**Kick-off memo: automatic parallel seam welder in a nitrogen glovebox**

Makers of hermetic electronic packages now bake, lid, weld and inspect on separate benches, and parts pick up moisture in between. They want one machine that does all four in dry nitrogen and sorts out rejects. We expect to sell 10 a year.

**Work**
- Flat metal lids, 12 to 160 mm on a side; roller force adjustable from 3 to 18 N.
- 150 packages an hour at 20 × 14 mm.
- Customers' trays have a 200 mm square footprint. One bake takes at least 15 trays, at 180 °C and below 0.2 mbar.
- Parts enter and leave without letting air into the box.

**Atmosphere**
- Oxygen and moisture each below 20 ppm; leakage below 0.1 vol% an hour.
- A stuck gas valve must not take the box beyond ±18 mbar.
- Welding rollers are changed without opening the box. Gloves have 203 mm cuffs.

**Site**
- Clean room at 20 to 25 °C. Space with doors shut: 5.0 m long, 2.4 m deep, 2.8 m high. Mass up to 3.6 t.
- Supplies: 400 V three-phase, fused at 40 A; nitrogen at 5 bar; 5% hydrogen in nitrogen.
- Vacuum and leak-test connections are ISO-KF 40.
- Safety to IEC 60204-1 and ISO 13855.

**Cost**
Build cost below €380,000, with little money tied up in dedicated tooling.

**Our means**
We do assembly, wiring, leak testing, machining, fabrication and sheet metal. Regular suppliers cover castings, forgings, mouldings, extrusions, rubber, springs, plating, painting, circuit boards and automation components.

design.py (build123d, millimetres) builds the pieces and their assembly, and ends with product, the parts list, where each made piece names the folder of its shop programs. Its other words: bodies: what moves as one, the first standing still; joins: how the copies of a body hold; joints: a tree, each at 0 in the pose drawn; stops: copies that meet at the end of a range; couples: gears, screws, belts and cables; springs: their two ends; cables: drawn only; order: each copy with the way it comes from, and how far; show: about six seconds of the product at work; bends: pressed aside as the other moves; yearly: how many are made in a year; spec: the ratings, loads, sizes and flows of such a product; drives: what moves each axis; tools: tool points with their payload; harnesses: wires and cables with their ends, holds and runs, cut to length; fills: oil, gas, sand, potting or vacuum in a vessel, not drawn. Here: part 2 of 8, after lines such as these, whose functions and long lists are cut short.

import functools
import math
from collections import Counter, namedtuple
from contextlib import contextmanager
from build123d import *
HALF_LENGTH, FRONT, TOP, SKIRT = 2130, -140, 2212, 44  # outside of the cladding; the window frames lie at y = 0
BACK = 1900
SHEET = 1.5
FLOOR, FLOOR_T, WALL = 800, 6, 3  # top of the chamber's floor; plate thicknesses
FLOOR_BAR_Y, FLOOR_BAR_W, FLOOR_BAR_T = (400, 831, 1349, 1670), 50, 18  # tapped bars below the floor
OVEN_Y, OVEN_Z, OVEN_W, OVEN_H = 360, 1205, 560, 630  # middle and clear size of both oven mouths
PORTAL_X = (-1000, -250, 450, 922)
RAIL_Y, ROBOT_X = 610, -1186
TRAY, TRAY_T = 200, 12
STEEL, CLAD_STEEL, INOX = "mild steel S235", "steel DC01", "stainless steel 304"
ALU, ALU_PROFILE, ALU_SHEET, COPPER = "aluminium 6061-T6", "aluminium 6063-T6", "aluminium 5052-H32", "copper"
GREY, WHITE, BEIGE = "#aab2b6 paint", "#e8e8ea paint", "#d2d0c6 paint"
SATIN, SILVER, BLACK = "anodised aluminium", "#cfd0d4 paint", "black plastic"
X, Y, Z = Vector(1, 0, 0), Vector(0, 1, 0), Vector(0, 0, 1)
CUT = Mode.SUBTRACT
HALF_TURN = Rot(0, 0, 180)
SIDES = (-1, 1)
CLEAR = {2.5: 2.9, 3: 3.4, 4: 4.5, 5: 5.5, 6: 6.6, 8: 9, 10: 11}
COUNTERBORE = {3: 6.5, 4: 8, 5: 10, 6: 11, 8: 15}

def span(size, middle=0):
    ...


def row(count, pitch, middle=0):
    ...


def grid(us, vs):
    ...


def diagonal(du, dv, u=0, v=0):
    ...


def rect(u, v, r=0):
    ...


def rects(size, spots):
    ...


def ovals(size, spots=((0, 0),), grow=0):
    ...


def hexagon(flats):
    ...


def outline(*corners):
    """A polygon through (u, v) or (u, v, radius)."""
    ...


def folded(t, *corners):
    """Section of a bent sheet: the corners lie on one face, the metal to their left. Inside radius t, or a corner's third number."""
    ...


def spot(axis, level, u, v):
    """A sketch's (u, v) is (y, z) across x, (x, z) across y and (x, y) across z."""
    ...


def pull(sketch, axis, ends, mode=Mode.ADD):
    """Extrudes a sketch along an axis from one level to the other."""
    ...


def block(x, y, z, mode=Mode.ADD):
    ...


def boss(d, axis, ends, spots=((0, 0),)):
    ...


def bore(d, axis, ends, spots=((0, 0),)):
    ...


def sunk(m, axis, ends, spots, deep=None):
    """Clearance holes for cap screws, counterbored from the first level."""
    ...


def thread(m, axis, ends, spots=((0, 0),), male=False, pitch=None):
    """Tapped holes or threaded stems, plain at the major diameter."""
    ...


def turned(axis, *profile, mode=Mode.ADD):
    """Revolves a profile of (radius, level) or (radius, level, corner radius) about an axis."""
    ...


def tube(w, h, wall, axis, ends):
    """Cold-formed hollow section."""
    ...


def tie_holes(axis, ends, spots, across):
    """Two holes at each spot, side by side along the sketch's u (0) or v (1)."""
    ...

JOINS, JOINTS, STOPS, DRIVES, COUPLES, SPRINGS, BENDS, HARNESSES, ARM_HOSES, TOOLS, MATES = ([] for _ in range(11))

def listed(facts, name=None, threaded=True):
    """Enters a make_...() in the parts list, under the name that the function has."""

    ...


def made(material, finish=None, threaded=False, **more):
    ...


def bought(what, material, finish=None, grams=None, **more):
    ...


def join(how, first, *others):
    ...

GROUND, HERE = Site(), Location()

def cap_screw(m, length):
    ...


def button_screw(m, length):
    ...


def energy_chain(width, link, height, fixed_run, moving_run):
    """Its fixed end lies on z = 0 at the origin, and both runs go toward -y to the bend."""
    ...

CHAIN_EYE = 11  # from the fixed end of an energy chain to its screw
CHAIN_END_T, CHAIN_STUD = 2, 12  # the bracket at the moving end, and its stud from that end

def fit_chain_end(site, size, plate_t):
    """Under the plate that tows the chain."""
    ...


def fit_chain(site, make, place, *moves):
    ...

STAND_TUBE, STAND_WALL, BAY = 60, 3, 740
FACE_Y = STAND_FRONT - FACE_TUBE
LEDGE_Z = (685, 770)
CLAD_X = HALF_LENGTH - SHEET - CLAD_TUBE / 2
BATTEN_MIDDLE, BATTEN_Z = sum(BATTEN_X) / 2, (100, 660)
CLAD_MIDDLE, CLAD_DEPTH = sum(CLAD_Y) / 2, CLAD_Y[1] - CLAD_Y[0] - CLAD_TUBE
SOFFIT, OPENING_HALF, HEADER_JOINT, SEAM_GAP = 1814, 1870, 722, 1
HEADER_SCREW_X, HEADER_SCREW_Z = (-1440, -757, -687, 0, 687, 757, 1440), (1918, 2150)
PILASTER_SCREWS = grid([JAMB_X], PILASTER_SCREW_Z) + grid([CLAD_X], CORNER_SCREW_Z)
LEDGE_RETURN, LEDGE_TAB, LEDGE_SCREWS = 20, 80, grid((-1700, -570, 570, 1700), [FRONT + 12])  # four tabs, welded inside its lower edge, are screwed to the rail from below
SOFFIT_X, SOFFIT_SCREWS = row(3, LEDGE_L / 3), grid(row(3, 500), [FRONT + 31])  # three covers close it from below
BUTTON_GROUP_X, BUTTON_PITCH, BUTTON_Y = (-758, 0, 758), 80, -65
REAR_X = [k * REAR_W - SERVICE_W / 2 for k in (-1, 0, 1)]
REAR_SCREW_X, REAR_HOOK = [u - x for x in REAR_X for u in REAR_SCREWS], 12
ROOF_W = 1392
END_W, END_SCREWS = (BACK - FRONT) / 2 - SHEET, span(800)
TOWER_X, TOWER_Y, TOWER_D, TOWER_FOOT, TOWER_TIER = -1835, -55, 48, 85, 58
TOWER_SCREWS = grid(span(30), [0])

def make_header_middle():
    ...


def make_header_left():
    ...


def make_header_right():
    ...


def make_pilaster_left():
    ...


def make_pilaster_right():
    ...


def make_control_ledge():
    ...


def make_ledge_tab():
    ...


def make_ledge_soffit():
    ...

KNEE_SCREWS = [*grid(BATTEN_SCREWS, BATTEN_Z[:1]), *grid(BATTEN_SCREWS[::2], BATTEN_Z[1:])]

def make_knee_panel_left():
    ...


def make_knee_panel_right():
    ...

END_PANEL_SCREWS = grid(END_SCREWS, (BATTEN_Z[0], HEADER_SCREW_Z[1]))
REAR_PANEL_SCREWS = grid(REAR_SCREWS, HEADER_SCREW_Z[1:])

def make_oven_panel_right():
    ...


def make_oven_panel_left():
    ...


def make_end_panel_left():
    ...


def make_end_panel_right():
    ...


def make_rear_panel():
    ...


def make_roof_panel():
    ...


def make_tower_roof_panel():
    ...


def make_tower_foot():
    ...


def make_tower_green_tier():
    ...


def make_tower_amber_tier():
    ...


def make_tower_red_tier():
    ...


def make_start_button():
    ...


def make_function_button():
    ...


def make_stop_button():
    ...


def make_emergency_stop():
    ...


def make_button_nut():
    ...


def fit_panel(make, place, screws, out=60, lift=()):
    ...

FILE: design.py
def fit_cladding(top_rails):
    for k in (-1, 0, 1):
        lid = GROUND.put(make_tower_roof_panel if k < 0 else make_roof_panel, Pos(k * ROOF_W, CLAD_MIDDLE, TOP - SHEET) * Rot(-90, 0, 0), Z * 60)
        JOINS.extend([lid, rail, "rests"] for rail in top_rails)
    tower = GROUND.at(Pos(TOWER_X, TOWER_Y, TOP - SHEET))
    tiers = [tower.copy(make, Pos(0, 0, TOWER_FOOT + k * TOWER_TIER)) for k, make in enumerate((make_tower_green_tier, make_tower_amber_tier, make_tower_red_tier))]
    tower.step([tower.copy(make_tower_foot), *tiers], Z * 30)
    tower.fasten(button_screw(4, 8), "-z", -SHEET, TOWER_SCREWS)
    for s, knee in zip(SIDES, (make_knee_panel_left, make_knee_panel_right)):
        fit_panel(knee, Pos(s * BATTEN_MIDDLE, FACE_Y - SHEET, 0), KNEE_SCREWS, 340)
    ledge = GROUND.at(Pos(0, 0, LEDGE_Z[0]))
    with ledge.aside("ledge", Y * -320):
        join("weld", ledge.put(make_control_ledge), *ledge.put_all(make_ledge_tab, [Pos(x, 0, 0) for x, _ in LEDGE_SCREWS], Z * -20))
    ledge.fasten(button_screw(5, 10), "-z", 0, LEDGE_SCREWS)
    for k, make in enumerate((make_start_button, make_function_button, make_function_button, make_stop_button, make_emergency_stop), -2):
        places = [Pos(x + k * BUTTON_PITCH, BUTTON_Y, LEDGE_Z[1]) for x in BUTTON_GROUP_X]
        GROUND.put_all(make, places, Z * 50)
        GROUND.put_all(make_button_nut, [place * Pos(0, 0, -SHEET - 5) for place in places], Z * -45)
    wire_controls()
    for x in SOFFIT_X:
        cover = ledge.at(Pos(x, 0, 0))
        cover.put(make_ledge_soffit, HERE, Z * -20, Y * -320)
        cover.fasten(button_screw(5, 10), "-z", 0, SOFFIT_SCREWS)
    sides = ((make_oven_panel_left, make_end_panel_left, make_pilaster_left, make_header_left), (make_oven_panel_right, make_end_panel_right, make_pilaster_right, make_header_right))
    for s, (oven, end, pilaster, header) in zip(SIDES, sides):
        for make, y in zip((oven, end), span(END_W, CLAD_MIDDLE)):
            fit_panel(make, Pos(s * HALF_LENGTH, y, 0) * Rot(0, 0, 90 * s), END_PANEL_SCREWS, 150)
        fit_panel(pilaster, Pos(s * OPENING_HALF, FRONT, 0), [(s * (x - OPENING_HALF), z) for x, z in PILASTER_SCREWS], 320)
        fit_panel(header, Pos(0, FRONT, SOFFIT), [(s * x, z - SOFFIT) for x, z in grid((*HEADER_SCREW_X[5:], CLAD_X), HEADER_SCREW_Z)], 180)
    fit_panel(make_header_middle, Pos(0, FRONT, SOFFIT), [(x, z - SOFFIT) for x, z in grid(HEADER_SCREW_X[2:5], HEADER_SCREW_Z)], 180)
    for x in REAR_X:
        fit_panel(make_rear_panel, Pos(x, BACK, 0) * HALF_TURN, REAR_PANEL_SCREWS, lift=[Z * (REAR_HOOK + 2)])


# ================================================================ portals and the robot's rail
POST_W, POST_D, POST_WALL = 60, 80, 4
PORTAL_Y = sum(FLOOR_BAR_Y[1:3]) / 2
POST_Y = span(400, PORTAL_Y)
SOLE_W, SOLE_L, SOLE_T = 84, 550, 15
HEEL_SCREW_Y = span(180, PORTAL_Y)
SOLE_SCREWS = grid(span(56), [y - PORTAL_Y for y in (*FLOOR_BAR_Y[1:3], *HEEL_SCREW_Y)])
BEAM_Z, BEAM_Y = 1885, (510, POST_Y[1] + POST_D / 2)  # underside and ends of the cantilever
PAD_W, PAD_T = 110, 12
TIE_Y, TIE_TUBE = (560, POST_Y[1]), 60
TIE_Z = BEAM_Z + POST_D + 2 * PAD_T
TIE_SCREWS = grid(span(86), [0])
RAIL_L, RAIL_W, RAIL_H = 3000, 170, 68
RAIL_TOP = BEAM_Z - PAD_T
RAIL_SCREWS = diagonal(86, 130)
RAIL_TRAVEL = (-100, 2470)
RAIL_SENSOR_X = [ROBOT_X + t for t in (0, *RAIL_TRAVEL)]
CARRIAGE_H, ADAPTER_T = 16, 14
ROBOT_Z = RAIL_TOP - RAIL_H - CARRIAGE_H - ADAPTER_T
CARRIAGE_SCREWS, ROBOT_SCREWS = grid(span(80), span(130)), grid(span(126), span(126))
TROUGH_W, TROUGH_H, TROUGH_Z, HANGER_T = 120, 50, 1802, 6
TROUGH_Y = BEAM_Y[0] - HANGER_T - TROUGH_W / 2
TROUGH_SCREW_Z = 35
RAIL_CHAIN_H, RAIL_CHAIN_X, RAIL_CHAIN_RUN = 230, 80, (1430, 185)  # lying and hanging run
TOW_FRONT, TOW_TOP = TROUGH_Y - TROUGH_W / 2 - 25 - RAIL_Y, TROUGH_Z + 2 + RAIL_CHAIN_H + 3.5 - ROBOT_Z
TOW_TIE, TOW_TIE_Z = (34, TROUGH_Y - RAIL_Y), 60
POST_TIE_Z, BEAM_TIE_Y = (300, 900), (120, 620)
TOW_SCREWS = grid(span(60), [-102])


@made(STEEL, WHITE)
def make_portal_sole():
    with BuildPart() as part:
        pull(rect(span(SOLE_W), span(SOLE_L), 3), "z", (0, SOLE_T))
        bore(CLEAR[8], "z", (0, SOLE_T), SOLE_SCREWS)
    return part.part


@made(STEEL, WHITE)
def make_portal_post():
    with BuildPart() as part:
        tube(POST_W, POST_D, POST_WALL, "z", (0, BEAM_Z - FLOOR - SOLE_T))
        tie_holes("y", (POST_D / 2, 0), grid([0], POST_TIE_Z), 0)  # they also vent the tube
    return part.part


@made(STEEL, WHITE)
def make_portal_beam():
    with BuildPart() as part:
        tube(POST_W, POST_D, POST_WALL, "y", (0, BEAM_Y[1] - BEAM_Y[0]))
        tie_holes("x", (POST_W / 2, 0), grid(BEAM_TIE_Y, [0]), 1)
    return part.part


def gusset(reach, high):
    with BuildPart() as part:
        pull(outline((0, 0), (reach, 0), (reach, 6), (6, high), (0, high)), "x", span(8))
    return part.part


@made(STEEL, WHITE)
def make_heel_gusset():
    return gusset(80, 140)


@made(STEEL, WHITE)
def make_toe_gusset():
    return gusset(30, 65)


@made(STEEL, WHITE)
def make_pad_gusset():
    return gusset((PAD_W - POST_W) / 2, 50)


@made(STEEL, WHITE)
def make_knee_gusset():
    with BuildPart() as part:
        pull(outline((0, 0), (-140, 0), (-140, -85), (-6, -265), (0, -265)), "x", span(8))
    return part.part


@made(STEEL, WHITE)
def make_portal_pad():
    with BuildPart() as part:
        pull(rect(span(PAD_W), span(PAD_W), 3), "z", (0, PAD_T))
        thread(8, "z", (0, PAD_T), TIE_SCREWS)
    return part.part


@made(STEEL, WHITE)
def make_tie_pad():
    with BuildPart() as part:
        pull(rect(span(PAD_W), span(PAD_W), 3), "z", (0, PAD_T))
        bore(CLEAR[8], "z", (0, PAD_T), TIE_SCREWS)
    return part.part


@made(STEEL, WHITE)
def make_rail_pad():
    with BuildPart() as part:
        pull(rect(span(PAD_W), span(RAIL_W), 3), "z", (0, PAD_T))
        bore(CLEAR[8], "z", (0, PAD_T), RAIL_SCREWS)
    return part.part


@made(STEEL, WHITE)
def make_trough_hanger():
    with BuildPart() as part:
        block(span(POST_W), (-HANGER_T, 0), (10, BEAM_Z + POST_D - TROUGH_Z))
        thread(5, "y", (-HANGER_T, 0), [(0, TROUGH_SCREW_Z)])
        bore(9, "y", (-HANGER_T, 0), grid(span(28), span(44, BEAM_Z + POST_D / 2 - TROUGH_Z)))
    return part.part


@made(STEEL, WHITE)
def make_tie_beam():
    with BuildPart() as part:
        tube(TIE_TUBE, TIE_TUBE, STAND_WALL, "x", (PORTAL_X[0] - PAD_W / 2, PORTAL_X[-1] + PAD_W / 2))
    return part.part


RAIL_AXIS = "belt-driven linear actuator 170 wide, stroke 2570, servo motor 750 W with brake, planetary gearbox 10:1"


@bought(RAIL_AXIS, ALU_PROFILE, SATIN, 52000)
def make_robot_rail():
    with BuildPart() as part:
        pull(rect(span(RAIL_W), (-RAIL_H, 0), 3), "x", span(RAIL_L))
        for s in SIDES:
            block(span(RAIL_L - 120), span(16, s * 52), (-RAIL_H, 22 - RAIL_H), CUT)
            block(span(RAIL_L - 120), span(3, s * 22), (-RAIL_H, 2 - RAIL_H), CUT)
            for z in (-20, -46):
                block(span(RAIL_L - 120), span(8, s * RAIL_W / 2), span(6, z), CUT)
        pull(rects((14, 30), grid(RAIL_SENSOR_X, [19 - RAIL_H])), "y", (-RAIL_W / 2, -RAIL_W / 2 - 9))  # home and limit sensors
        thread(8, "z", (0, -16), [(x + u, v) for x in PORTAL_X for u, v in RAIL_SCREWS])
    return part.part


@bought(RAIL_AXIS, STEEL, "black paint", 5900)
def make_rail_motor():
    with BuildPart() as part:
        boss(80, "z", (0, 70))
        pull(rect(span(80), span(80), 8), "z", (70, 195))
    return part.part


@bought(RAIL_AXIS, ALU, SATIN, 2400)
def make_rail_carriage():
    with BuildPart() as part:
        block(span(190), span(RAIL_W), (0, CARRIAGE_H - 1))
        for s in SIDES:
            block(span(190), span(15.8, s * 52), (0, CARRIAGE_H + 21.9))
        thread(8, "z", (0, 14), CARRIAGE_SCREWS)
    return part.part


@made(ALU, SATIN)
def make_robot_adapter():
    with BuildPart() as part:
        pull(rect(span(200), (-115, 92), 4), "z", (0, ADAPTER_T))
        sunk(8, "z", (0, ADAPTER_T), CARRIAGE_SCREWS)
        thread(8, "z", (0, ADAPTER_T), ROBOT_SCREWS)
        thread(5, "z", (0, ADAPTER_T), TOW_SCREWS)
    return part.part


@made(INOX)
def make_chain_trough():
    with BuildPart() as part:
        half = TROUGH_W / 2
        pull(folded(2, (-half, TROUGH_H), (-half, 0), (half, 0), (half, TROUGH_H)), "x", span(RAIL_L))
        bore(CLEAR[5], "y", (0, half), grid(PORTAL_X, [TROUGH_SCREW_Z]))
        thread(4, "z", (0, 2), [(RAIL_CHAIN_X + CHAIN_EYE, 0)])
        for x, y in grid((-750, 0, 750), span(TROUGH_W)):
            block(span(12, x), span(12, y), (0, 6), CUT)  # the chain's wear dust is brushed out here
    return part.part


@made(INOX)
def make_chain_tow_arm():
    with BuildPart() as part:
        pull(folded(3, (TOW_FRONT + 115, TOW_TOP), (TOW_FRONT, TOW_TOP, 8), (TOW_FRONT, -3, 8), (-90, -3)), "x", span(90))
        bore(CLEAR[5], "z", (-3, 0), TOW_SCREWS)
        tie_holes("z", (TOW_TOP - 3, TOW_TOP), [TOW_TIE], 1)
        tie_holes("y", (TOW_FRONT, TOW_FRONT + 3), [(0, TOW_TIE_Z)], 0)
    return part.part


@bought("energy chain 26 x 62, R100", "PA6", BLACK, 1600, flexible=True)
def make_rail_energy_chain():
    return energy_chain(66, 30, RAIL_CHAIN_H, *RAIL_CHAIN_RUN)


def fit_portals():
    """Each portal and tie beam is MIG welded and powder coated."""
    for k, x in enumerate(PORTAL_X, 1):
        site = GROUND.at(Pos(x, 0, 0))
        foot = FLOOR + SOLE_T
        with site.aside(f"portal {k}", Z * 1450):
            sole = site.put(make_portal_sole, Pos(0, PORTAL_Y, FLOOR))
            posts = site.put_all(make_portal_post, [Pos(0, y, foot) for y in POST_Y], Z * 50)
            beam = site.put(make_portal_beam, Pos(0, BEAM_Y[0], BEAM_Z + POST_D / 2), Z * 50)
            heels = site.put_all(make_heel_gusset, [Pos(0, POST_Y[0] + POST_D / 2, foot), Pos(0, POST_Y[1] - POST_D / 2, foot) * HALF_TURN], X * 60)
            toe = site.put(make_toe_gusset, Pos(0, POST_Y[0] - POST_D / 2, foot) * HALF_TURN, Y * -50)
            pads = site.put_all(make_portal_pad, [Pos(0, y, BEAM_Z + POST_D) * Rot(0, 0, 90) for y in TIE_Y], Z * 30)
            for s in SIDES:
                join("weld", site.put(make_pad_gusset, Pos(s * POST_W / 2, TIE_Y[1], BEAM_Z + POST_D) * Rot(0, 0, -90 * s) * Rot(0, 180, 0), X * s * 40), beam, pads[1])
            join("weld", sole, *posts, *heels, toe)
            join("weld", posts[0], heels[0], toe)
            join("weld", posts[1], heels[1])
            join("weld", beam, *posts, *pads, site.put(make_rail_pad, Pos(0, RAIL_Y, RAIL_TOP), Z * -30), site.put(make_trough_hanger, Pos(0, BEAM_Y[0], TROUGH_Z), Y * -30))
            if x in (PORTAL_X[0], PORTAL_X[-1]):
                join("weld", site.put(make_knee_gusset, Pos(0, POST_Y[0] - POST_D / 2, BEAM_Z), X * 60), beam, posts[0])
        site.at(Pos(0, PORTAL_Y, 0)).fasten(cap_screw(8, 30), "+z", foot, SOLE_SCREWS, Z * 80, X * 100)
    for name, y in zip(("front tie", "rear tie"), TIE_Y):
        with GROUND.aside(name, Z * 300):
            tie = GROUND.put(make_tie_beam, Pos(0, y, TIE_Z + TIE_TUBE / 2))
            join("weld", tie, *GROUND.put_all(make_tie_pad, [Pos(x, y, TIE_Z - PAD_T) * Rot(0, 0, 90) for x in PORTAL_X], Z * -30))
        GROUND.fasten(cap_screw(8, 22), "+z", TIE_Z, [(x, y + u) for x in PORTAL_X for u, _ in TIE_SCREWS])


def fit_rail():
    """The long pieces come in through the left oven mouth. Gives the site of the robot's foot."""
    axis = GROUND.joint("robot rail", "slide", X, RAIL_TRAVEL, Pos(ROBOT_X, RAIL_Y, ROBOT_Z))
    unit = [GROUND.copy(make_robot_rail, Pos(0, RAIL_Y, RAIL_TOP)), axis.copy(make_rail_carriage, Pos(0, 0, ADAPTER_T)), GROUND.copy(make_rail_motor, Pos(RAIL_L / 2 - 50, RAIL_Y, RAIL_TOP))]
    GROUND.step(unit, Z * -700, Y * (OVEN_Y - RAIL_Y), X * -3800)
    axis.drive(unit[:2], 750, 2200, 1000, brake=True)
    GROUND.fasten(cap_screw(8, 22), "+z", BEAM_Z, [(x + u, RAIL_Y + v) for x in PORTAL_X for u, v in RAIL_SCREWS], Y * -400, Z * -600)
    GROUND.put(make_chain_trough, Pos(0, TROUGH_Y, TROUGH_Z), Z * -600, X * -3800)
    GROUND.fasten(button_screw(5, 10), "-y", BEAM_Y[0] - HANGER_T - 2, grid(PORTAL_X, [TROUGH_Z + TROUGH_SCREW_Z]), Z * 40, Y * -250, Z * -600)
    fit_chain(GROUND, make_rail_energy_chain, Pos(RAIL_CHAIN_X, TROUGH_Y, TROUGH_Z + 2) * Rot(0, 0, -90), Z * 60, Y * -150, Z * -700, X * -2400)
    axis.put(make_robot_adapter, HERE, Z * -60)
    axis.fasten(cap_screw(8, 16), "-z", 9, CARRIAGE_SCREWS, Z * -300)
    axis.put(make_chain_tow_arm, HERE, Y * -180, Z * -600)
    axis.fasten(button_screw(5, 10), "-z", -3, TOW_SCREWS)
    return axis


# ================================================================ robot and tray fork
ROBOT = "six-axis collaborative robot, 7 kg, servo actuators with strain wave reducers and brakes"
WAIST_Z, SHOULDER_Z, UPPER_ARM, FOREARM, FOREARM_JOINT, WRIST_DROP = 72, 245, 460, 312, 140, 105
ARM_OFFSET, WRIST_OFFSET, ROBOT_FOOT_T = 160, 140, 18
WAIST_D, SHOULDER_D, ARM_D, ELBOW_D, FOREARM_D, WRIST_D = 130, 126, 98, 110, 88, 96
SHOULDER_SEAM, ELBOW_SEAM, WRIST_SEAM = 72, 62, 70  # from the plane of the waist's axis to the faces of those joints
ARM_LEAN, FOREARM_LEAN = 9, 42  # degrees from the vertical
TOOL_SCREWS = [(25 * math.cos(math.radians(a)), 25 * math.sin(math.radians(a))) for a in (45, 135, 225, 315)]  # ISO 9409-1-50-4-M6
FORK_T, FORK_CROTCH, FORK_HEEL, TINE_W, TINE_T, TINE_PITCH = 8, 156, 170, 24, 4, 80
HOOK_X, HOOK_L, HOOK_H = FORK_HEEL + TRAY + 8, 10, 2  # the fixed jaws, at the tips of the tines
FORK_TIP = HOOK_X + HOOK_L
PUSHER_X, PUSHER_STROKE = 105, 20
PUSHER_SCREWS = grid(span(36), [0])
FINGER_SCREWS, FINGER_T, FINGER_Z = grid(span(24), [14]), 18, (1.5, 22)
PEG_D, PEG_X, PEG_TIP = 10, 12, -5


def barrel(axis, *rows, at=(0, 0)):
    """A smooth round body along an axis through rows of (level, diameter)."""
    with BuildSketch() as half:
        with BuildLine():
            side = Spline(*[(d / 2, level) for level, d in rows])
            Polyline(side @ 1, (0, rows[-1][0]), (0, rows[0][0]), side @ 0)
        make_face()
    plane = {"y": Plane.XY, "z": Plane.XZ}[axis]
    origin = spot(axis, 0, *at)
    revolve(Pos(origin) * (plane * half.sketch), Axis(origin, spot(axis, 1, 0, 0)))


def knuckle(d, y, z, seam, neck_d, neck_z):
    """A joint's housing: a drum from its seam to the link's axis at y, a domed back, and a neck that tapers into the link."""
    way = math.copysign(1, y - seam)
    drum = outline((0, seam), (d / 2 - 1, seam), (d / 2, seam + way), (d / 2, y + way * d / 2, 0.42 * d), (0, y + way * d / 2))
    revolve(Pos(0, 0, z) * drum, Axis((0, 0, z), Y))
    barrel("z", (z, d - 3), (z + 0.35 * (neck_z - z), d - 3 - 0.25 * (d - neck_d)), (neck_z, neck_d), at=(0, y))


def joint_cover(d, y, z, toward, slope):
    """The seam and the sunk screws of the drop-shaped cover on a joint's back."""
    slant = Plane((0, y - 0.32 * d, z), x_dir=X, z_dir=(0, -1, -slope * toward))
    with BuildSketch() as gap:
        add(rect(span(1.2 * d), span(1.9 * d, toward * 0.3 * d)))
        add(ovals((0.5 * d, 0.8 * d), [(0, toward * 0.15 * d)]), mode=CUT)
    extrude(slant * gap.sketch, amount=1, mode=CUT)
    bore(7, "y", (y - 0.3 * d, y - d), [(u * d, z + toward * v * d) for u, v in ((-0.22, -0.2), (0.22, -0.2), (-0.24, 0.2), (0.24, 0.2), (0, 0.55))])


@bought(ROBOT, ALU, SILVER, 3000)
def make_robot_base():
    with BuildPart() as part:
        pull(rect(span(160), span(160), 22), "z", (-ROBOT_FOOT_T, 0))
        barrel("z", (-ROBOT_FOOT_T, 154), (-42, 138), (-WAIST_Z, WAIST_D))
        bore(36, "z", (-ROBOT_FOOT_T, -42), ROBOT_SCREWS)  # flutes for the key
        pull(rect(span(76), (-62, -18), 6), "y", (-86, -50))
        pull(rect(span(70), (-59, -21), 4), "y", (-88, -86))  # the sockets' cover, with its sunk screws
        bore(5, "y", (-88, -87), grid(span(60), span(28, -40)))
        bore(CLEAR[8], "z", (-ROBOT_FOOT_T, 0), ROBOT_SCREWS)
    return part.part


@bought(ROBOT, ALU, SILVER, 5500)
def make_robot_shoulder():
    z = WAIST_Z - SHOULDER_Z
    with BuildPart() as part:
        knuckle(SHOULDER_D + 8, 0, z, -SHOULDER_SEAM, WAIST_D, z + 90)
        turned("z", (0, z + 90), (WAIST_D / 2, z + 90), (WAIST_D / 2, -1.5), (WAIST_D / 2 - 1.5, -0.1), (0, -0.1))
        revolve(Rot(0, 0, -135) * (Plane.XZ * rect(span(1.2, WAIST_D / 2), (-40, -8))), Axis.Z, 60)  # rating plate
    return part.part


@bought(ROBOT, ALU, SILVER, 9000)
def make_robot_upper_arm():
    with BuildPart() as part:
        knuckle(SHOULDER_D, -ARM_OFFSET, 0, -SHOULDER_SEAM - 0.1, ARM_D, -125)
        boss(ARM_D, "z", (-125, 85 - UPPER_ARM), [(0, -ARM_OFFSET)])
        knuckle(ELBOW_D, -ARM_OFFSET, -UPPER_ARM, -ELBOW_SEAM - 0.1, ARM_D, 85 - UPPER_ARM)
        joint_cover(SHOULDER_D, -ARM_OFFSET, 0, -1, 0.09)
        joint_cover(ELBOW_D, -ARM_OFFSET, -UPPER_ARM, 1, 0.18)
    return part.part


@bought(ROBOT, ALU, SILVER, 3200)
def make_robot_elbow():
    with BuildPart() as part:
        knuckle(ELBOW_D, 0, 0, -ELBOW_SEAM, FOREARM_D, 88)
        boss(FOREARM_D, "z", (88, FOREARM_JOINT - 6))
    return part.part


@bought(ROBOT, "PC", "#b0202a plastic", 20)
def make_robot_light_ring():
    with BuildPart() as part:
        boss(FOREARM_D + 1, "z", (-6, -0.1))
    return part.part


@bought(ROBOT, ALU, SILVER, 2600)
def make_robot_forearm():
    z = FOREARM - FOREARM_JOINT
    with BuildPart() as part:
        boss(FOREARM_D, "z", (0, z - 62))
        with PolarLocations(FOREARM_D / 2, 6, 30), Locations(Pos(0, 0, 12) * Rot(0, 90, 0)):  # the tube's sunk screws
            Cylinder(2.5, 4, mode=CUT)
        bore(9, "y", span(4, -FOREARM_D / 2), [(0, 62)])
        knuckle(WRIST_D, 0, z, WRIST_SEAM, FOREARM_D, z - 62)
        joint_cover(WRIST_D, 0, z, -1, 0.2)
    return part.part


@bought(ROBOT, ALU, SILVER, 1900)
def make_robot_wrist():
    with BuildPart() as part:
        turned("z", (0, -62), (WRIST_D / 2 - 3, -62), (WRIST_D / 2 + 2, -35, 60), (WRIST_D / 2 + 2, 35, 60), (WRIST_D / 2 - 5, 76, 14), (0, 76))
        boss(WRIST_D - 2, "y", (WRIST_SEAM + 0.1 - WRIST_OFFSET, 0))
    return part.part


@bought(ROBOT, ALU, SATIN, 500)
def make_robot_flange():
    with BuildPart() as part:
        turned("z", (0, 0), (31.5, 0), (31.5, 6), (45, 6, 2), (45, WRIST_DROP - 62.1), (0, WRIST_DROP - 62.1))
        thread(6, "z", (0, 10), TOOL_SCREWS)
    return part.part


def hose_band(d):
    with BuildPart() as part:
        r = d / 2
        turned("z", (r, -11), (r + 3.5, -11), (r + 3.5, -7), (r + 1.5, -7), (r + 1.5, 7), (r + 3.5, 7), (r + 3.5, 11), (r, 11))
        pull(rect((-r - 10, -r - 0.5), span(10), 3), "x", span(24))
    return part.part


@bought("lined band clamp 130 with hose clip", INOX, grams=90, flexible=True)
def make_waist_band():
    return hose_band(WAIST_D)


@bought("lined band clamp 98 with hose clip", INOX, grams=70, flexible=True)
def make_arm_band():
    return hose_band(ARM_D)


@bought("lined band clamp 88 with hose clip", INOX, grams=65, flexible=True)
def make_forearm_band():
    return hose_band(FOREARM_D)


FORK_SENSOR = (80, 42)


@made(ALU, SATIN)
def make_tray_fork():
    outer, inner = (TINE_PITCH + TINE_W) / 2, (TINE_PITCH - TINE_W) / 2
    half = [(-36, 36, 12), (36, 36, 10), (56, outer, 10), (FORK_TIP, outer, 8), (FORK_TIP, inner, 8), (FORK_CROTCH, inner, 6)]
    with BuildPart() as part:
        pull(outline(*half, *[(u, -v, r) for u, v, r in half[::-1]]), "z", (-FORK_T, 0))
        block((FORK_HEEL, HOOK_X), span(2 * outer), (TINE_T - FORK_T, 0), CUT)
        block((HOOK_X, FORK_TIP), span(2 * outer), (TINE_T + HOOK_H - FORK_T, 0), CUT)
        bore(CLEAR[6], "z", (-FORK_T, 0), TOOL_SCREWS)
        bore(CLEAR[4], "z", (-FORK_T, 0), [FORK_SENSOR, *[(PUSHER_X + u, v) for u, v in PUSHER_SCREWS]])
    return part.part


AIR_SLIDE = "pneumatic slide table cylinder, twin bore 8, stroke 20, with pilot check valves"


@bought(AIR_SLIDE, ALU, SATIN, 160)
def make_pusher_cylinder():
    with BuildPart() as part:
        block(span(76), span(44), (0, 18))
        block(span(76), span(12), (18, 22))
        for y in span(44):  # grooves for switches
            block(span(76), span(5, y), span(3, 14.5), CUT)
        thread(4, "z", (0, 8), PUSHER_SCREWS)
    return part.part


@bought(AIR_SLIDE, ALU, SATIN, 70)
def make_pusher_slide():
    with BuildPart() as part:
        block((-38, 46), span(44), (18.5, 27))
        block((38.1, 46), span(44), (2, 27))
        block((-38, 38.1), span(12.1), (18, 22.05), CUT)
        thread(3, "x", (46, 39), FINGER_SCREWS)
    return part.part


@made("acetal (POM)", "white plastic")
def make_tray_finger():
    with BuildPart() as part:  # its peg centres the tray by its notch and presses it on the hooks; its body keeps the tray down
        pull(rect((0, FINGER_T), span(40), 2), "z", FINGER_Z)
        boss(PEG_D, "z", (PEG_TIP, FINGER_Z[0]), [(PEG_X, 0)])
        sunk(3, "x", (FINGER_T, 0), FINGER_SCREWS, FINGER_T - 7)
    return part.part


@bought("laser distance sensor 24 V 1 W", "ABS", BLACK, 40)
def make_fork_sensor():
    with BuildPart() as part:
        pull(rect(span(44), span(20), 2), "z", (0, 25))
        thread(4, "z", (0, 8))
    return part.part

def fit_robot(foot):
    waist = foot.joint("robot waist", "hinge", Z, (-175, 175), Pos(0, 0, -WAIST_Z))
    arm = waist.joint("robot shoulder", "hinge", Y, (-175 + ARM_LEAN, 175 + ARM_LEAN), Pos(0, 0, WAIST_Z - SHOULDER_Z) * Rot(0, -ARM_LEAN, 0))
    fold = FOREARM_LEAN - ARM_LEAN
    elbow = arm.joint("robot elbow", "hinge", Y, (fold - 340, fold - 20), Pos(0, 0, -UPPER_ARM) * Rot(0, -fold, 0))
    forearm = elbow.joint("robot forearm", "hinge", Z, (-175, 175), Pos(0, 0, FOREARM_JOINT))
    wrist = forearm.joint("robot wrist", "hinge", Y, (-175, 175), Pos(0, WRIST_OFFSET, FOREARM - FOREARM_JOINT) * Rot(0, FOREARM_LEAN, 0))
    hand = wrist.joint("robot flange", "hinge", Z, (-180, 180), Pos(0, 0, -WRIST_DROP) * HALF_TURN)
    with foot.aside("robot", Z * -80, Y * -1100):
        sites = (foot, waist, arm, elbow, forearm, wrist, hand)
        links = [site.copy(make) for site, make in zip(sites, (make_robot_base, make_robot_shoulder, make_robot_upper_arm, make_robot_elbow, make_robot_forearm, make_robot_wrist, make_robot_flange))]
        foot.step([*links, elbow.copy(make_robot_light_ring, Pos(0, 0, FOREARM_JOINT))])
        for k, (rated, peak, speed) in enumerate(((130, 280, 180), (130, 280, 180), (70, 150, 225), (28, 56, 225), (28, 56, 225), (28, 56, 225))):
            sites[k + 1].drive(links[k : k + 2], rated, peak, speed, brake=True)
        for k, make, place in ((1, make_waist_band, Pos(0, 0, -56)), (2, make_arm_band, Pos(0, -ARM_OFFSET, -140)), (2, make_arm_band, Pos(0, -ARM_OFFSET, 98 - UPPER_ARM)), (3, make_forearm_band, Pos(0, 0, 102)), (4, make_forearm_band, Pos(0, 0, 95))):
            join("clamp", links[k], sites[k].wrap(make, place))
    for s in SIDES:
        foot.fasten(cap_screw(8, 30), "-z", -ROBOT_FOOT_T, [(u, v) for u, v in ROBOT_SCREWS if u * s > 0], X * s * 60, Z * -30)
    pusher = hand.joint("tray clamp", "slide", X, (0, PUSHER_STROKE), Pos(PUSHER_X, 0, 0))
    with hand.aside("tray fork", Z * -40):
        fork = hand.put(make_tray_fork)
        pusher.drive(hand.step([hand.copy(make_pusher_cylinder, Pos(PUSHER_X, 0, 0)), pusher.copy(make_pusher_slide)], Z * 30), 40, 50, 100)
        hand.put(make_fork_sensor, Pos(*FORK_SENSOR, 0), Z * 30)
        hand.fasten(cap_screw(4, 14), "-z", -FORK_T, [FORK_SENSOR, *[(PUSHER_X + u, v) for u, v in PUSHER_SCREWS]])
        pusher.put(make_tray_finger, Pos(46, 0, 0), X * 20)
        pusher.fasten(cap_screw(3, 12), "+x", 53, FINGER_SCREWS)
    hand.fasten(cap_screw(6, 16), "-z", -FORK_T, TOOL_SCREWS)
    beside_arm, beside_forearm = ARM_D / 2 + 7, FOREARM_D / 2 + 7
    hose = [
        (foot, (38, -70, -40), X),
        (waist, (WAIST_D / 2 + 7, 0, -56), -Z),
        (waist, (WAIST_D / 2 + 5, -45, -90), -Y - X * 0.3),
        (arm, (60, -SHOULDER_SEAM - 25, SHOULDER_D / 2 + 10), -Y),
        (arm, (SHOULDER_D / 2 + 12, -ARM_OFFSET, 0), -Z),
        (arm, (beside_arm, -ARM_OFFSET, -140), -Z),
        (arm, (beside_arm, -ARM_OFFSET, 98 - UPPER_ARM), -Z),
        (arm, (ELBOW_D / 2 + 22, -ELBOW_SEAM - 15, 5 - UPPER_ARM), Y),
        (elbow, (beside_forearm, 0, 102), Z),
        (forearm, (beside_forearm, 0, 95), Z),
        (forearm, (WRIST_D / 2 + 18, WRIST_SEAM / 2, FOREARM - FOREARM_JOINT + 25), Y + Z),
        (wrist, (0, -WRIST_D / 2 - 12, 78), -X),
        (wrist, (-WRIST_D / 2 - 12, -20, -40), -Z),
        (hand, (45, 0, 25), -X),
    ]
    ARM_HOSES.append({"d": 6, "finish": "white plastic", "through": [[site.body, site.point(*at), site.way(way.normalized())] for site, at, way in hose]})
    TOOLS.append({"on": fork, "at": hand.point(HOOK_X - TRAY / 2, 0, 0), "payload_kg": 2})


# ================================================================ slides, tables and trays that the stations share
BED_T = 20
BED_TOP = FLOOR + BED_T  # z = 0 of each station
BED_Y, BED_SCREW_Y = (270, 1450), FLOOR_BAR_Y[0:3:2]
SLIDE_FRONT, SLIDE_W, SLIDE_H, SADDLE_T = 290, 84, 66, 10
TABLE_SLIDE_L, LID_SLIDE_L = 1110, 760
SADDLE_SCREWS, LIGHT_SADDLE_SCREWS = grid(span(50), span(60)), diagonal(50, 60)
SADDLE_TOP = SLIDE_H + SADDLE_T
SLED_W, SLED_L, SLED_T = 140, 170, 10
TURNTABLE_SCREWS, ROTOR_SCREWS = diagonal(86, 86), diagonal(44, 44)
TURNTABLE_H, TABLE_W, TABLE_T = 66, 206, 18
LID_POST_H, LID_ARM_T, LID_TABLE_SETBACK = 83, 15, 90  # the table lies so far behind its saddle, so that its front pockets come under the nozzle
TRAY_DOWELS, DOWEL_D = diagonal(184, 184), 4
POCKET_PITCH, PACKAGE = 28, (20, 14, 5)
POCKETS = grid([POCKET_PITCH * (k - 2.5) for k in range(6)], [POCKET_PITCH * (k - 2.5) for k in range(6)])
POCKET_DEPTH, REJECT_TRAY_T = 2.5, 10
TUNNEL_W, TUNNEL_H, TRAY_NOTCH = TINE_W + 10, TINE_T + HOOK_H + 1.5, 8  # for the fork's tines and its peg
TABLE_CHAIN_X, TABLE_CHAIN_W, TABLE_CHAIN_LINK, TABLE_CHAIN_TIP = 92, 36, 18, -30  # the tip lies so far from the middle of the saddle
TABLE_CHAIN_H, DRAG_T = SADDLE_TOP + SLED_T - CHAIN_END_T, 2
DRAG_SCREWS, DRAG_TIE, DRAG_STUD = grid([61], (-65, -25)), (TABLE_CHAIN_X, -18), (TABLE_CHAIN_X, TABLE_CHAIN_TIP - CHAIN_STUD)
CORNER_STOP = (TABLE_W / 2 - 14, TABLE_T / 2)


def slide_screws(length, width):
    return grid(span(width - 30), (50, length - 50))


def linear_slide(length, width, high):
    """Body of an enclosed ball screw actuator along +y: base, web, top cover and end blocks."""
    with BuildPart() as part:
        block(span(width), (0, length), (0, high - 26))
        block(span(width - 44), (0, length), (0, high - 5))
        pull(rect(span(width - 18), (high - 14, high), 5), "y", (0, length))
        for s in SIDES:
            for z in range(14, high - 35, 16 if high < 80 else 19):
                block(span(5, s * width / 2), (14, length - 14), span(4, z), CUT)
        for y in ((0, 14), (length - 14, length)):
            pull(rect(span(width - 14), (0, high + 1), 5), "y", y)
        for y in ((0, 1), (length - 1, length)):  # each end has a sunk panel and four sunk screws
            pull(rect(span(width - 40), (14, high - 14), 3), "y", y, CUT)
            bore(6, "y", y, grid(span(width - 27), (8, high - 8)))
        bore(6, "z", (high, high - 1), grid(span(width - 42), (26, length - 26)))  # the cover's sunk screws
        thread(5, "z", (0, 12), slide_screws(length, width))
    return part.part


def saddle(length, width):
    """The slider of such an actuator, which straddles its cover; its top lies on z = 0."""
    with BuildPart() as part:
        block(span(width), span(length), (-SADDLE_T - 25.9, 0))
        block(span(width - 12), span(length), (-SADDLE_T - 15, 1.5 - SADDLE_T), CUT)
        block(span(width - 43.8), span(length), (-SADDLE_T - 26, -SADDLE_T), CUT)
        thread(5, "z", (0, -8), SADDLE_SCREWS)
    return part.part


def slide_motor(size, length):
    with BuildPart() as part:
        pull(rect(span(size + 10), span(size + 4), 3), "y", (0, 35))
        pull(rect(span(size), span(size), 7), "y", (35, length))
        for x in span(size + 10):  # the sunk screws of the coupling's covers
            bore(6, "x", span(2, x), grid([24], span(size / 3)))
        for z in span(size + 4):
            bore(6, "z", span(2, z), grid(span(size / 3), [24]))
    return part.part


TABLE_AXIS = "ball screw linear actuator 84 wide, lead 10, stroke 900, servo motor 200 W"
LID_AXIS = "ball screw linear actuator 84 wide, lead 10, stroke 550, servo motor 200 W"
TURNTABLE = "direct-drive servo rotary table 100, 4 N m, with three-way slip ring"


@bought(TABLE_AXIS, ALU_PROFILE, SATIN, 7600)
def make_table_slide():
    return linear_slide(TABLE_SLIDE_L, SLIDE_W, SLIDE_H)


@bought(TABLE_AXIS, ALU, SATIN, 700)
def make_table_saddle():
    return saddle(120, SLIDE_W)


@bought(TABLE_AXIS, STEEL, "black paint", 1100)
def make_table_motor():
    return slide_motor(60, 120)


@bought(LID_AXIS, ALU_PROFILE, SATIN, 5400)
def make_lid_slide():
    return linear_slide(LID_SLIDE_L, SLIDE_W, SLIDE_H)


@bought(LID_AXIS, ALU, SATIN, 700)
def make_lid_saddle():
    return saddle(120, SLIDE_W)


@bought(LID_AXIS, STEEL, "black paint", 1100)
def make_lid_motor():
    return slide_motor(60, 120)


def slide_cap():
    half = [(SLIDE_W / 2, 0), (SLIDE_W / 2, 42, 3), (SLIDE_W / 2 - 6, 46), (SLIDE_W / 2 - 6, SLIDE_H + 1, 6)]
    with BuildPart() as part:
        pull(outline(*half, *[(-u, *rest) for u, *rest in half[::-1]]), "y", (-10, 0))
        pull(rect(span(36), (14, 44), 2), "y", (-10, 0), CUT)
    return part.part


@bought(TABLE_AXIS, "ABS", "#565b66 plastic", 35)
def make_table_slide_cap():
    return slide_cap()


@bought(LID_AXIS, "ABS", "#565b66 plastic", 35)
def make_lid_slide_cap():
    return slide_cap()


@made(ALU, SATIN)
def make_table_sled():
    with BuildPart() as part:
        pull(rect(span(SLED_W), span(SLED_L), 4), "z", (0, SLED_T))
        sunk(5, "z", (SLED_T, 0), SADDLE_SCREWS)
        thread(5, "z", (0, SLED_T), TURNTABLE_SCREWS)
        thread(4, "z", (0, SLED_T), DRAG_SCREWS)
    return part.part


@bought(TURNTABLE, ALU, "black paint", 1500)
def make_turntable_case():
    with BuildPart() as part:
        pull(rect(span(100), span(100), 5), "z", (0, 8))
        pull(outline(*[(s * u, s * v) for s in SIDES for u, v in ((50, -24), (50, 24), (24, 50), (-24, 50))]), "z", (8, TURNTABLE_H - 12))
        bore(CLEAR[5], "z", (0, 8), TURNTABLE_SCREWS)
        bore(40.1, "z", (20, TURNTABLE_H))
    return part.part


@bought(TURNTABLE, STEEL, INOX, 600)
def make_turntable_rotor():
    with BuildPart() as part:
        boss(84, "z", (-11.9, 0))
        boss(40, "z", (20.1 - TURNTABLE_H, 0))
        thread(5, "z", (0, -10), ROTOR_SCREWS)
    return part.part


@made(ALU, SATIN)
def make_lid_table_post():
    with BuildPart() as part:
        pull(rect(span(100), span(100), 5), "z", (0, 8))
        pull(rect(span(64), span(100), 5), "z", (8, LID_POST_H))
        bore(CLEAR[5], "z", (0, 8), TURNTABLE_SCREWS)
        thread(5, "z", (LID_POST_H, LID_POST_H - 12), ROTOR_SCREWS)
    return part.part


@made(ALU, SATIN)
def make_lid_table_arm():
    with BuildPart() as part:
        pull(rect(span(64), (-35, LID_TABLE_SETBACK + 35), 5), "z", (0, LID_ARM_T))
        sunk(5, "z", (LID_ARM_T, 0), ROTOR_SCREWS)
        thread(5, "z", (LID_ARM_T, 0), [(u, v + LID_TABLE_SETBACK) for u, v in ROTOR_SCREWS])
    return part.part


@made(ALU, SATIN)
def make_tray_table():
    with BuildPart() as part:
        pull(rect(span(TABLE_W), span(TABLE_W), 5), "z", (0, TABLE_T))
        sunk(5, "z", (TABLE_T, 0), ROTOR_SCREWS)
        bore(DOWEL_D, "z", (TABLE_T, TABLE_T - 7), TRAY_DOWELS)
        thread(4, "y", (-TABLE_W / 2, 12 - TABLE_W / 2), [CORNER_STOP])
    return part.part


@bought("tray presence sensor 24 V in aluminium holder, with captive screw M4", ALU, SATIN, 35)
def make_tray_sensor():
    with BuildPart() as part:
        pull(rect(span(22), (-26, 24), 2), "y", (-12, 0))
        bore(COUNTERBORE[4], "y", (-12, -10))
        pull(hexagon(3), "y", (-10, -7), CUT)
        thread(4, "y", (0, 7), male=True)
    return part.part


@listed({"bought": "ISO2338 4x12", "material": INOX, "finish": INOX})
def make_tray_dowel():
    with BuildPart() as part:
        boss(DOWEL_D, "z", (0, 12))
        chamfer(part.edges().filter_by(GeomType.CIRCLE), 0.4)
    return part.part


@made(ALU, "black anodised aluminium")
def make_package_tray():
    with BuildPart() as part:
        pull(rect(span(TRAY), span(TRAY), 6), "z", (0, TRAY_T))
        for s, x in zip(SIDES, span(TINE_PITCH)):
            block(span(TUNNEL_W, x), span(TRAY), (0, TUNNEL_H), CUT)
            pull(outline((-TRAY_NOTCH, s * TRAY / 2), (0, s * (TRAY / 2 - TRAY_NOTCH), 3.2), (TRAY_NOTCH, s * TRAY / 2)), "z", (0, TRAY_T), CUT)
        bore(DOWEL_D + 0.2, "z", (0, TRAY_T), TRAY_DOWELS)
        with BuildSketch(Plane.XY.offset(TRAY_T)):
            with Locations(*POCKETS):
                RectangleRounded(PACKAGE[0] + 0.2, PACKAGE[1] + 0.2, 1.6)
        extrude(amount=-POCKET_DEPTH, mode=CUT)
    return part.part


@made(ALU, "nickel")
def make_reject_tray():
    with BuildPart() as part:  # it stays on the platen, which brings it forward to be emptied through the gloves
        pull(rect(span(TRAY), span(TRAY), 6), "z", (0, REJECT_TRAY_T))
    return part.part


@bought("gold-plated package 20 x 14 with lid", "nickel alloy Kovar", "#d9a23c paint", 4, prop=True)
def make_package():
    with BuildPart() as part:
        pull(rect(span(PACKAGE[0]), span(PACKAGE[1]), 1.6), "z", (0, PACKAGE[2]))
    return part.part


@made(ALU_SHEET, SATIN)
def make_table_drag_bracket():
    out = TABLE_CHAIN_X + TABLE_CHAIN_W / 2 + 7
    with BuildPart() as part:
        pull(folded(DRAG_T, (out, -30), (out, DRAG_T), (53, DRAG_T)), "y", (-80, -10))
        bore(CLEAR[4], "z", (0, DRAG_T), [*DRAG_SCREWS, DRAG_STUD])
        tie_holes("z", (0, DRAG_T), [DRAG_TIE], 0)
    return part.part


TABLE_CHAIN_RUN = 500, 340  # lying and hanging run
TABLE_CHAIN_END = TABLE_CHAIN_RUN[0] - TABLE_CHAIN_RUN[1] + TABLE_CHAIN_TIP  # from the middle of the saddle


@bought("energy chain 14 x 32, R33", "PA6", BLACK, 360, flexible=True)
def make_table_energy_chain():
    return energy_chain(TABLE_CHAIN_W, TABLE_CHAIN_LINK, TABLE_CHAIN_H, *TABLE_CHAIN_RUN)


def bed(x, y, screw_x, slides, uprights, more_taps=()):
    """A station's base plate. slides: (x, front, length) of each actuator; uprights: their screws, from below."""
    with BuildPart() as part:
        pull(rect(x, y, 4), "z", (-BED_T, 0))
        sunk(8, "z", (0, -BED_T), grid(screw_x, BED_SCREW_Y))
        sunk(5, "z", (-BED_T, 0), [(u + a, v + b) for u, v, length in slides for a, b in slide_screws(length, SLIDE_W)])
        sunk(6, "z", (-BED_T, 0), uprights)
        thread(4, "z", (0, -10), more_taps)
        thread(10, "z", (0, -BED_T), [(x[0] + 22, sum(y) / 2 - 200), (x[1] - 22, sum(y) / 2 + 200)])  # for eye bolts
    return part.part


def screw_down(station, screw_x):
    for y in BED_SCREW_Y:
        station.fasten(cap_screw(8, 25), "+z", -9, grid(screw_x, [y]), Z * 100)


def fit_slide(site, name, makes, size, at, travel, rating, way, motor=None):
    """An actuator on a site's origin, along its +y: body, saddle, and its motor and trim if it has them. Gives the site on top of its saddle."""
    length, high = size
    moving = site.joint(name, "slide", Y, [t - at for t in travel], Pos(0, at, high + SADDLE_T))
    unit = site.step([site.copy(makes[0]), moving.copy(makes[1]), *map(site.copy, makes[2:], (motor or Pos(0, length, high / 2), HERE))], way)
    moving.drive(unit[:2], *rating)
    return moving


def fit_tray(site, table, make, packages=()):
    if make is not make_reject_tray:
        join("press", table, *site.put_all(make_tray_dowel, [Pos(u, v, -7) for u, v in TRAY_DOWELS], Z * 15))
    if make:
        carried = site.put(make, HERE, Z * 10)
        join("rests", table, carried)
        seat = TRAY_T - POCKET_DEPTH if make is make_package_tray else REJECT_TRAY_T
        if packages:
            join("rests", carried, *site.put_all(make_package, [Pos(*POCKETS[k], seat) for k in packages], Z * 8))


def fit_table(station, name, x, y, turning, tray=None, packages=()):
    """A front-to-back slide with its table; turning: with a rotary table."""
    makes, length, last = ((make_table_slide, make_table_saddle, make_table_motor, make_table_slide_cap), TABLE_SLIDE_L, 1020) if turning else ((make_lid_slide, make_lid_saddle, make_lid_motor, make_lid_slide_cap), LID_SLIDE_L, 670)
    foot = station.at(Pos(x, SLIDE_FRONT, 0))
    sled = fit_slide(foot, name, makes, (length, SLIDE_H), y - SLIDE_FRONT, (120, last), (340, 1000, 400), Z * 30)
    foot.fasten(cap_screw(5, 22), "-z", 6 - BED_T, slide_screws(length, SLIDE_W))
    fit_chain(station, make_table_energy_chain, Pos(x + TABLE_CHAIN_X, y + TABLE_CHAIN_END, 0), Z * 30)
    sled.put(make_table_sled, HERE, Z * 30)
    sled.fasten(cap_screw(5, 10), "+z", SLED_T - 6, SADDLE_SCREWS)
    deck = sled.at(Pos(0, 0, SLED_T))
    with deck.aside(name + " drag bracket", Z * 40):
        deck.put(make_table_drag_bracket)
        fit_chain_end(deck.at(Pos(*DRAG_STUD)), (TABLE_CHAIN_W, TABLE_CHAIN_LINK), DRAG_T)
    deck.fasten(button_screw(4, 8), "+z", DRAG_T, DRAG_SCREWS)
    if turning:
        top = deck.joint(name + " turn", "hinge", Z, (-180, 180), Pos(0, 0, TURNTABLE_H))
        top.drive(deck.step([deck.copy(make_turntable_case), top.copy(make_turntable_rotor)], Z * 30), 4, 12, 360)
    else:
        deck.put(make_lid_table_post, HERE, Z * 30)
        deck.put(make_lid_table_arm, Pos(0, 0, LID_POST_H), Z * 30)
        deck.fasten(cap_screw(5, 20), "+z", LID_POST_H + LID_ARM_T - 6, ROTOR_SCREWS)
        top = deck.at(Pos(0, LID_TABLE_SETBACK, LID_POST_H + LID_ARM_T))
    deck.fasten(cap_screw(5, 16), "+z", 8, TURNTABLE_SCREWS)
    table = top.put(make_tray_table, HERE, Z * 30)
    top.fasten(cap_screw(5, 20), "+z", TABLE_T - 6, ROTOR_SCREWS)
    top.put(make_tray_sensor, Pos(CORNER_STOP[0], -TABLE_W / 2, CORNER_STOP[1]), Y * -20)
    fit_tray(top.at(Pos(0, 0, TABLE_T)), table, tray, packages)
    TOOLS.append({"on": table, "at": top.point(0, 0, TABLE_T), "payload_kg": 2})


# ================================================================ weld heads
# A head's origin is the middle of its carriage's front face; the rollers of a pair point toward each other.
HEAD_Y, HEAD_Z = 1240, 360  # in the station
HEAD_W, HEAD_D, HEAD_H = 42, 37, 176
HEAD_TRAVEL = (-5, 162)  # outward from the station's middle: every pocket of a tray, and lids of 2 to 200
GUIDE_Z, BALL_SCREW_Z, BALL_SCREW_Y = span(130), span(50), 18
GUIDE_W, GUIDE_H, GUIDE_FACE, GUIDE_PITCH = 12, 8, 13, 25  # miniature guide, size 12
GUIDE_SHOULDER = 2  # each rail is pushed against a milled edge so high
BALL_NUT_D, BALL_NUT_SEAT, BALL_NUT_SCREWS = 19.97, 20, span(28)
MOTOR_PILOT = 22  # NEMA 11 and NEMA 17
LIFT_RAIL_L, LIFT_RAIL_HOLES = 170, row(7, GUIDE_PITCH)
LIFT_RAIL_SCREWS = [z for z in LIFT_RAIL_HOLES if z not in BALL_SCREW_Z]  # the ball nuts lie behind the other two
LIFT_Z, FLOAT_Z, LIFT_STROKE, FLOAT_STROKE = 58, -20, 45, 5
LIFT_SCREW_Y, LIFT_NOTCH_Y, ROLLER_Y, HEAD_FRONT = -30, -39.5, -54, -70
LIFT_UNDERSIDE, LEDGE_TOP, SEAT_FOOT = LIFT_Z - 13, 7, -95
HANGER_Y, LOAD_CELL_H, SPRING_SEAT = -42, 8, 5
SPRING_D, SPRING_WIRE, SPRING_L = 9, 1.2, LIFT_UNDERSIDE - LOAD_CELL_H - SPRING_SEAT
SPRING_COILS, SPRING_FREE = 10.5, SPRING_L + 0.6
TARE_D, TARE_WIRE, TARE_COILS, TARE_L, TARE_FREE = 6.5, 0.6, 14, 15, 30
TARE_X, TARE_FOOT = 12, LEDGE_TOP - 7 - TARE_L  # the tare spring stands under the seat's ledge
CROWN_T, CROWN_SCREWS, LIFT_MOTOR_SCREWS = 8, grid([0], (14, 30)), diagonal(23, 23, 0, LIFT_SCREW_Y)  # NEMA 11
CROWN_TOP = HEAD_H / 2 + CROWN_T
CROWN_TAIL, CROWN_TIES = 12, grid(span(30), [HEAD_D + 6])
CELL_LEAD_NOTCH, CELL_NOTCH_W = (-17, -47), 16
COVER_SCREWS = grid([0], [HEAD_H / 2 + CROWN_T / 2])
STACK_W, STACK_D, INSULATOR_T, TERMINAL_T, ARM_T = 32, 24, 10, 12, 10
SEAT_SCREWS, STACK_SCREWS = grid([0], span(12)), grid(span(20), [0])
ARM_TOP = SEAT_FOOT - INSULATOR_T - TERMINAL_T
AXLE_D, AXLE_DROP, ARM_REACH, NOSE_L = 5, 13, 48, 12
ROLLER_D, ROLLER_L, ROLLER_CONE, ROLLER_BORE = 14, 11, 10, 6
AXLE_COLLAR, ROLLER_RECESS, ROLLER_PLAY = (9, 2), (8.2, 2.5), 0.2  # diameters and lengths
AXLE_END = AXLE_COLLAR[1] + ROLLER_L - ROLLER_RECESS[1] + ROLLER_PLAY
BRAID_BOW, BRAID_SCREW_X, STANDOFF_Y, STANDOFF_H = 95, -28, -57, 16
GUIDE, BALL_SCREW = "miniature linear guide, size 12", "ground ball screw 10 x 2"
HEAD_MOTOR = "closed-loop stepper motor NEMA 17 with hollow shaft, slit clamp hub and thrust bearings, 0.4 N m, 24 V 20 W"
LIFT_ACTUATOR = "stepper lead screw actuator NEMA 11, lead 1, 24 V 6 W"


def guide_rail(length, holes):
    """Along z, with its foot on y = 0."""
    with BuildPart() as part:
        block(span(GUIDE_W), (-GUIDE_H, 0), span(length))
        for x in span(GUIDE_W):
            block(span(2, x), (-6.5, -4.5), span(length), CUT)
        sunk(3, "y", (-GUIDE_H, 0), grid([0], holes), 4.5)
    return part.part


def guide_block():
    with BuildPart() as part:
        block(span(27), (-GUIDE_FACE, -3), span(35))
        block(span(GUIDE_W + 0.1), (-GUIDE_H - 0.05, 0), span(35), CUT)
        for x in span(GUIDE_W):
            block(span(1.8, x), (-6.45, -4.55), span(35))
        thread(3, "y", (-GUIDE_FACE, 4.5 - GUIDE_FACE), grid(span(20), span(15)))
    return part.part


@bought(GUIDE + ", 170 long", "stainless steel 440C", INOX, 110)
def make_lift_rail():
    return guide_rail(LIFT_RAIL_L, LIFT_RAIL_HOLES)


@bought(GUIDE + ", 170 long", "stainless steel 440C", INOX, 34)
def make_lift_guide_block():
    return guide_block()


CARRIAGE_BLOCK_SCREWS = [s for z in GUIDE_Z for s in diagonal(15, 20, 0, z)]


@made(ALU, SATIN)
def make_head_carriage():
    with BuildPart() as part:
        block(span(HEAD_W), (0, HEAD_D), span(HEAD_H))
        block((GUIDE_W / 2, HEAD_W / 2), (-GUIDE_SHOULDER, 0), span(100))
        bore(BALL_NUT_SEAT, "x", span(HEAD_W), grid([BALL_SCREW_Y], BALL_SCREW_Z))
        for s, z in zip(SIDES, BALL_SCREW_Z[::-1]):
            thread(3, "x", (s * HEAD_W / 2, s * (HEAD_W / 2 - 9)), [(BALL_SCREW_Y, z + v) for v in BALL_NUT_SCREWS])
        sunk(3, "y", (0, HEAD_D), CARRIAGE_BLOCK_SCREWS, 5.5)
        thread(3, "y", (0, 9), grid([0], LIFT_RAIL_SCREWS))
        thread(4, "z", (HEAD_H / 2, HEAD_H / 2 - 9), CROWN_SCREWS)
    return part.part
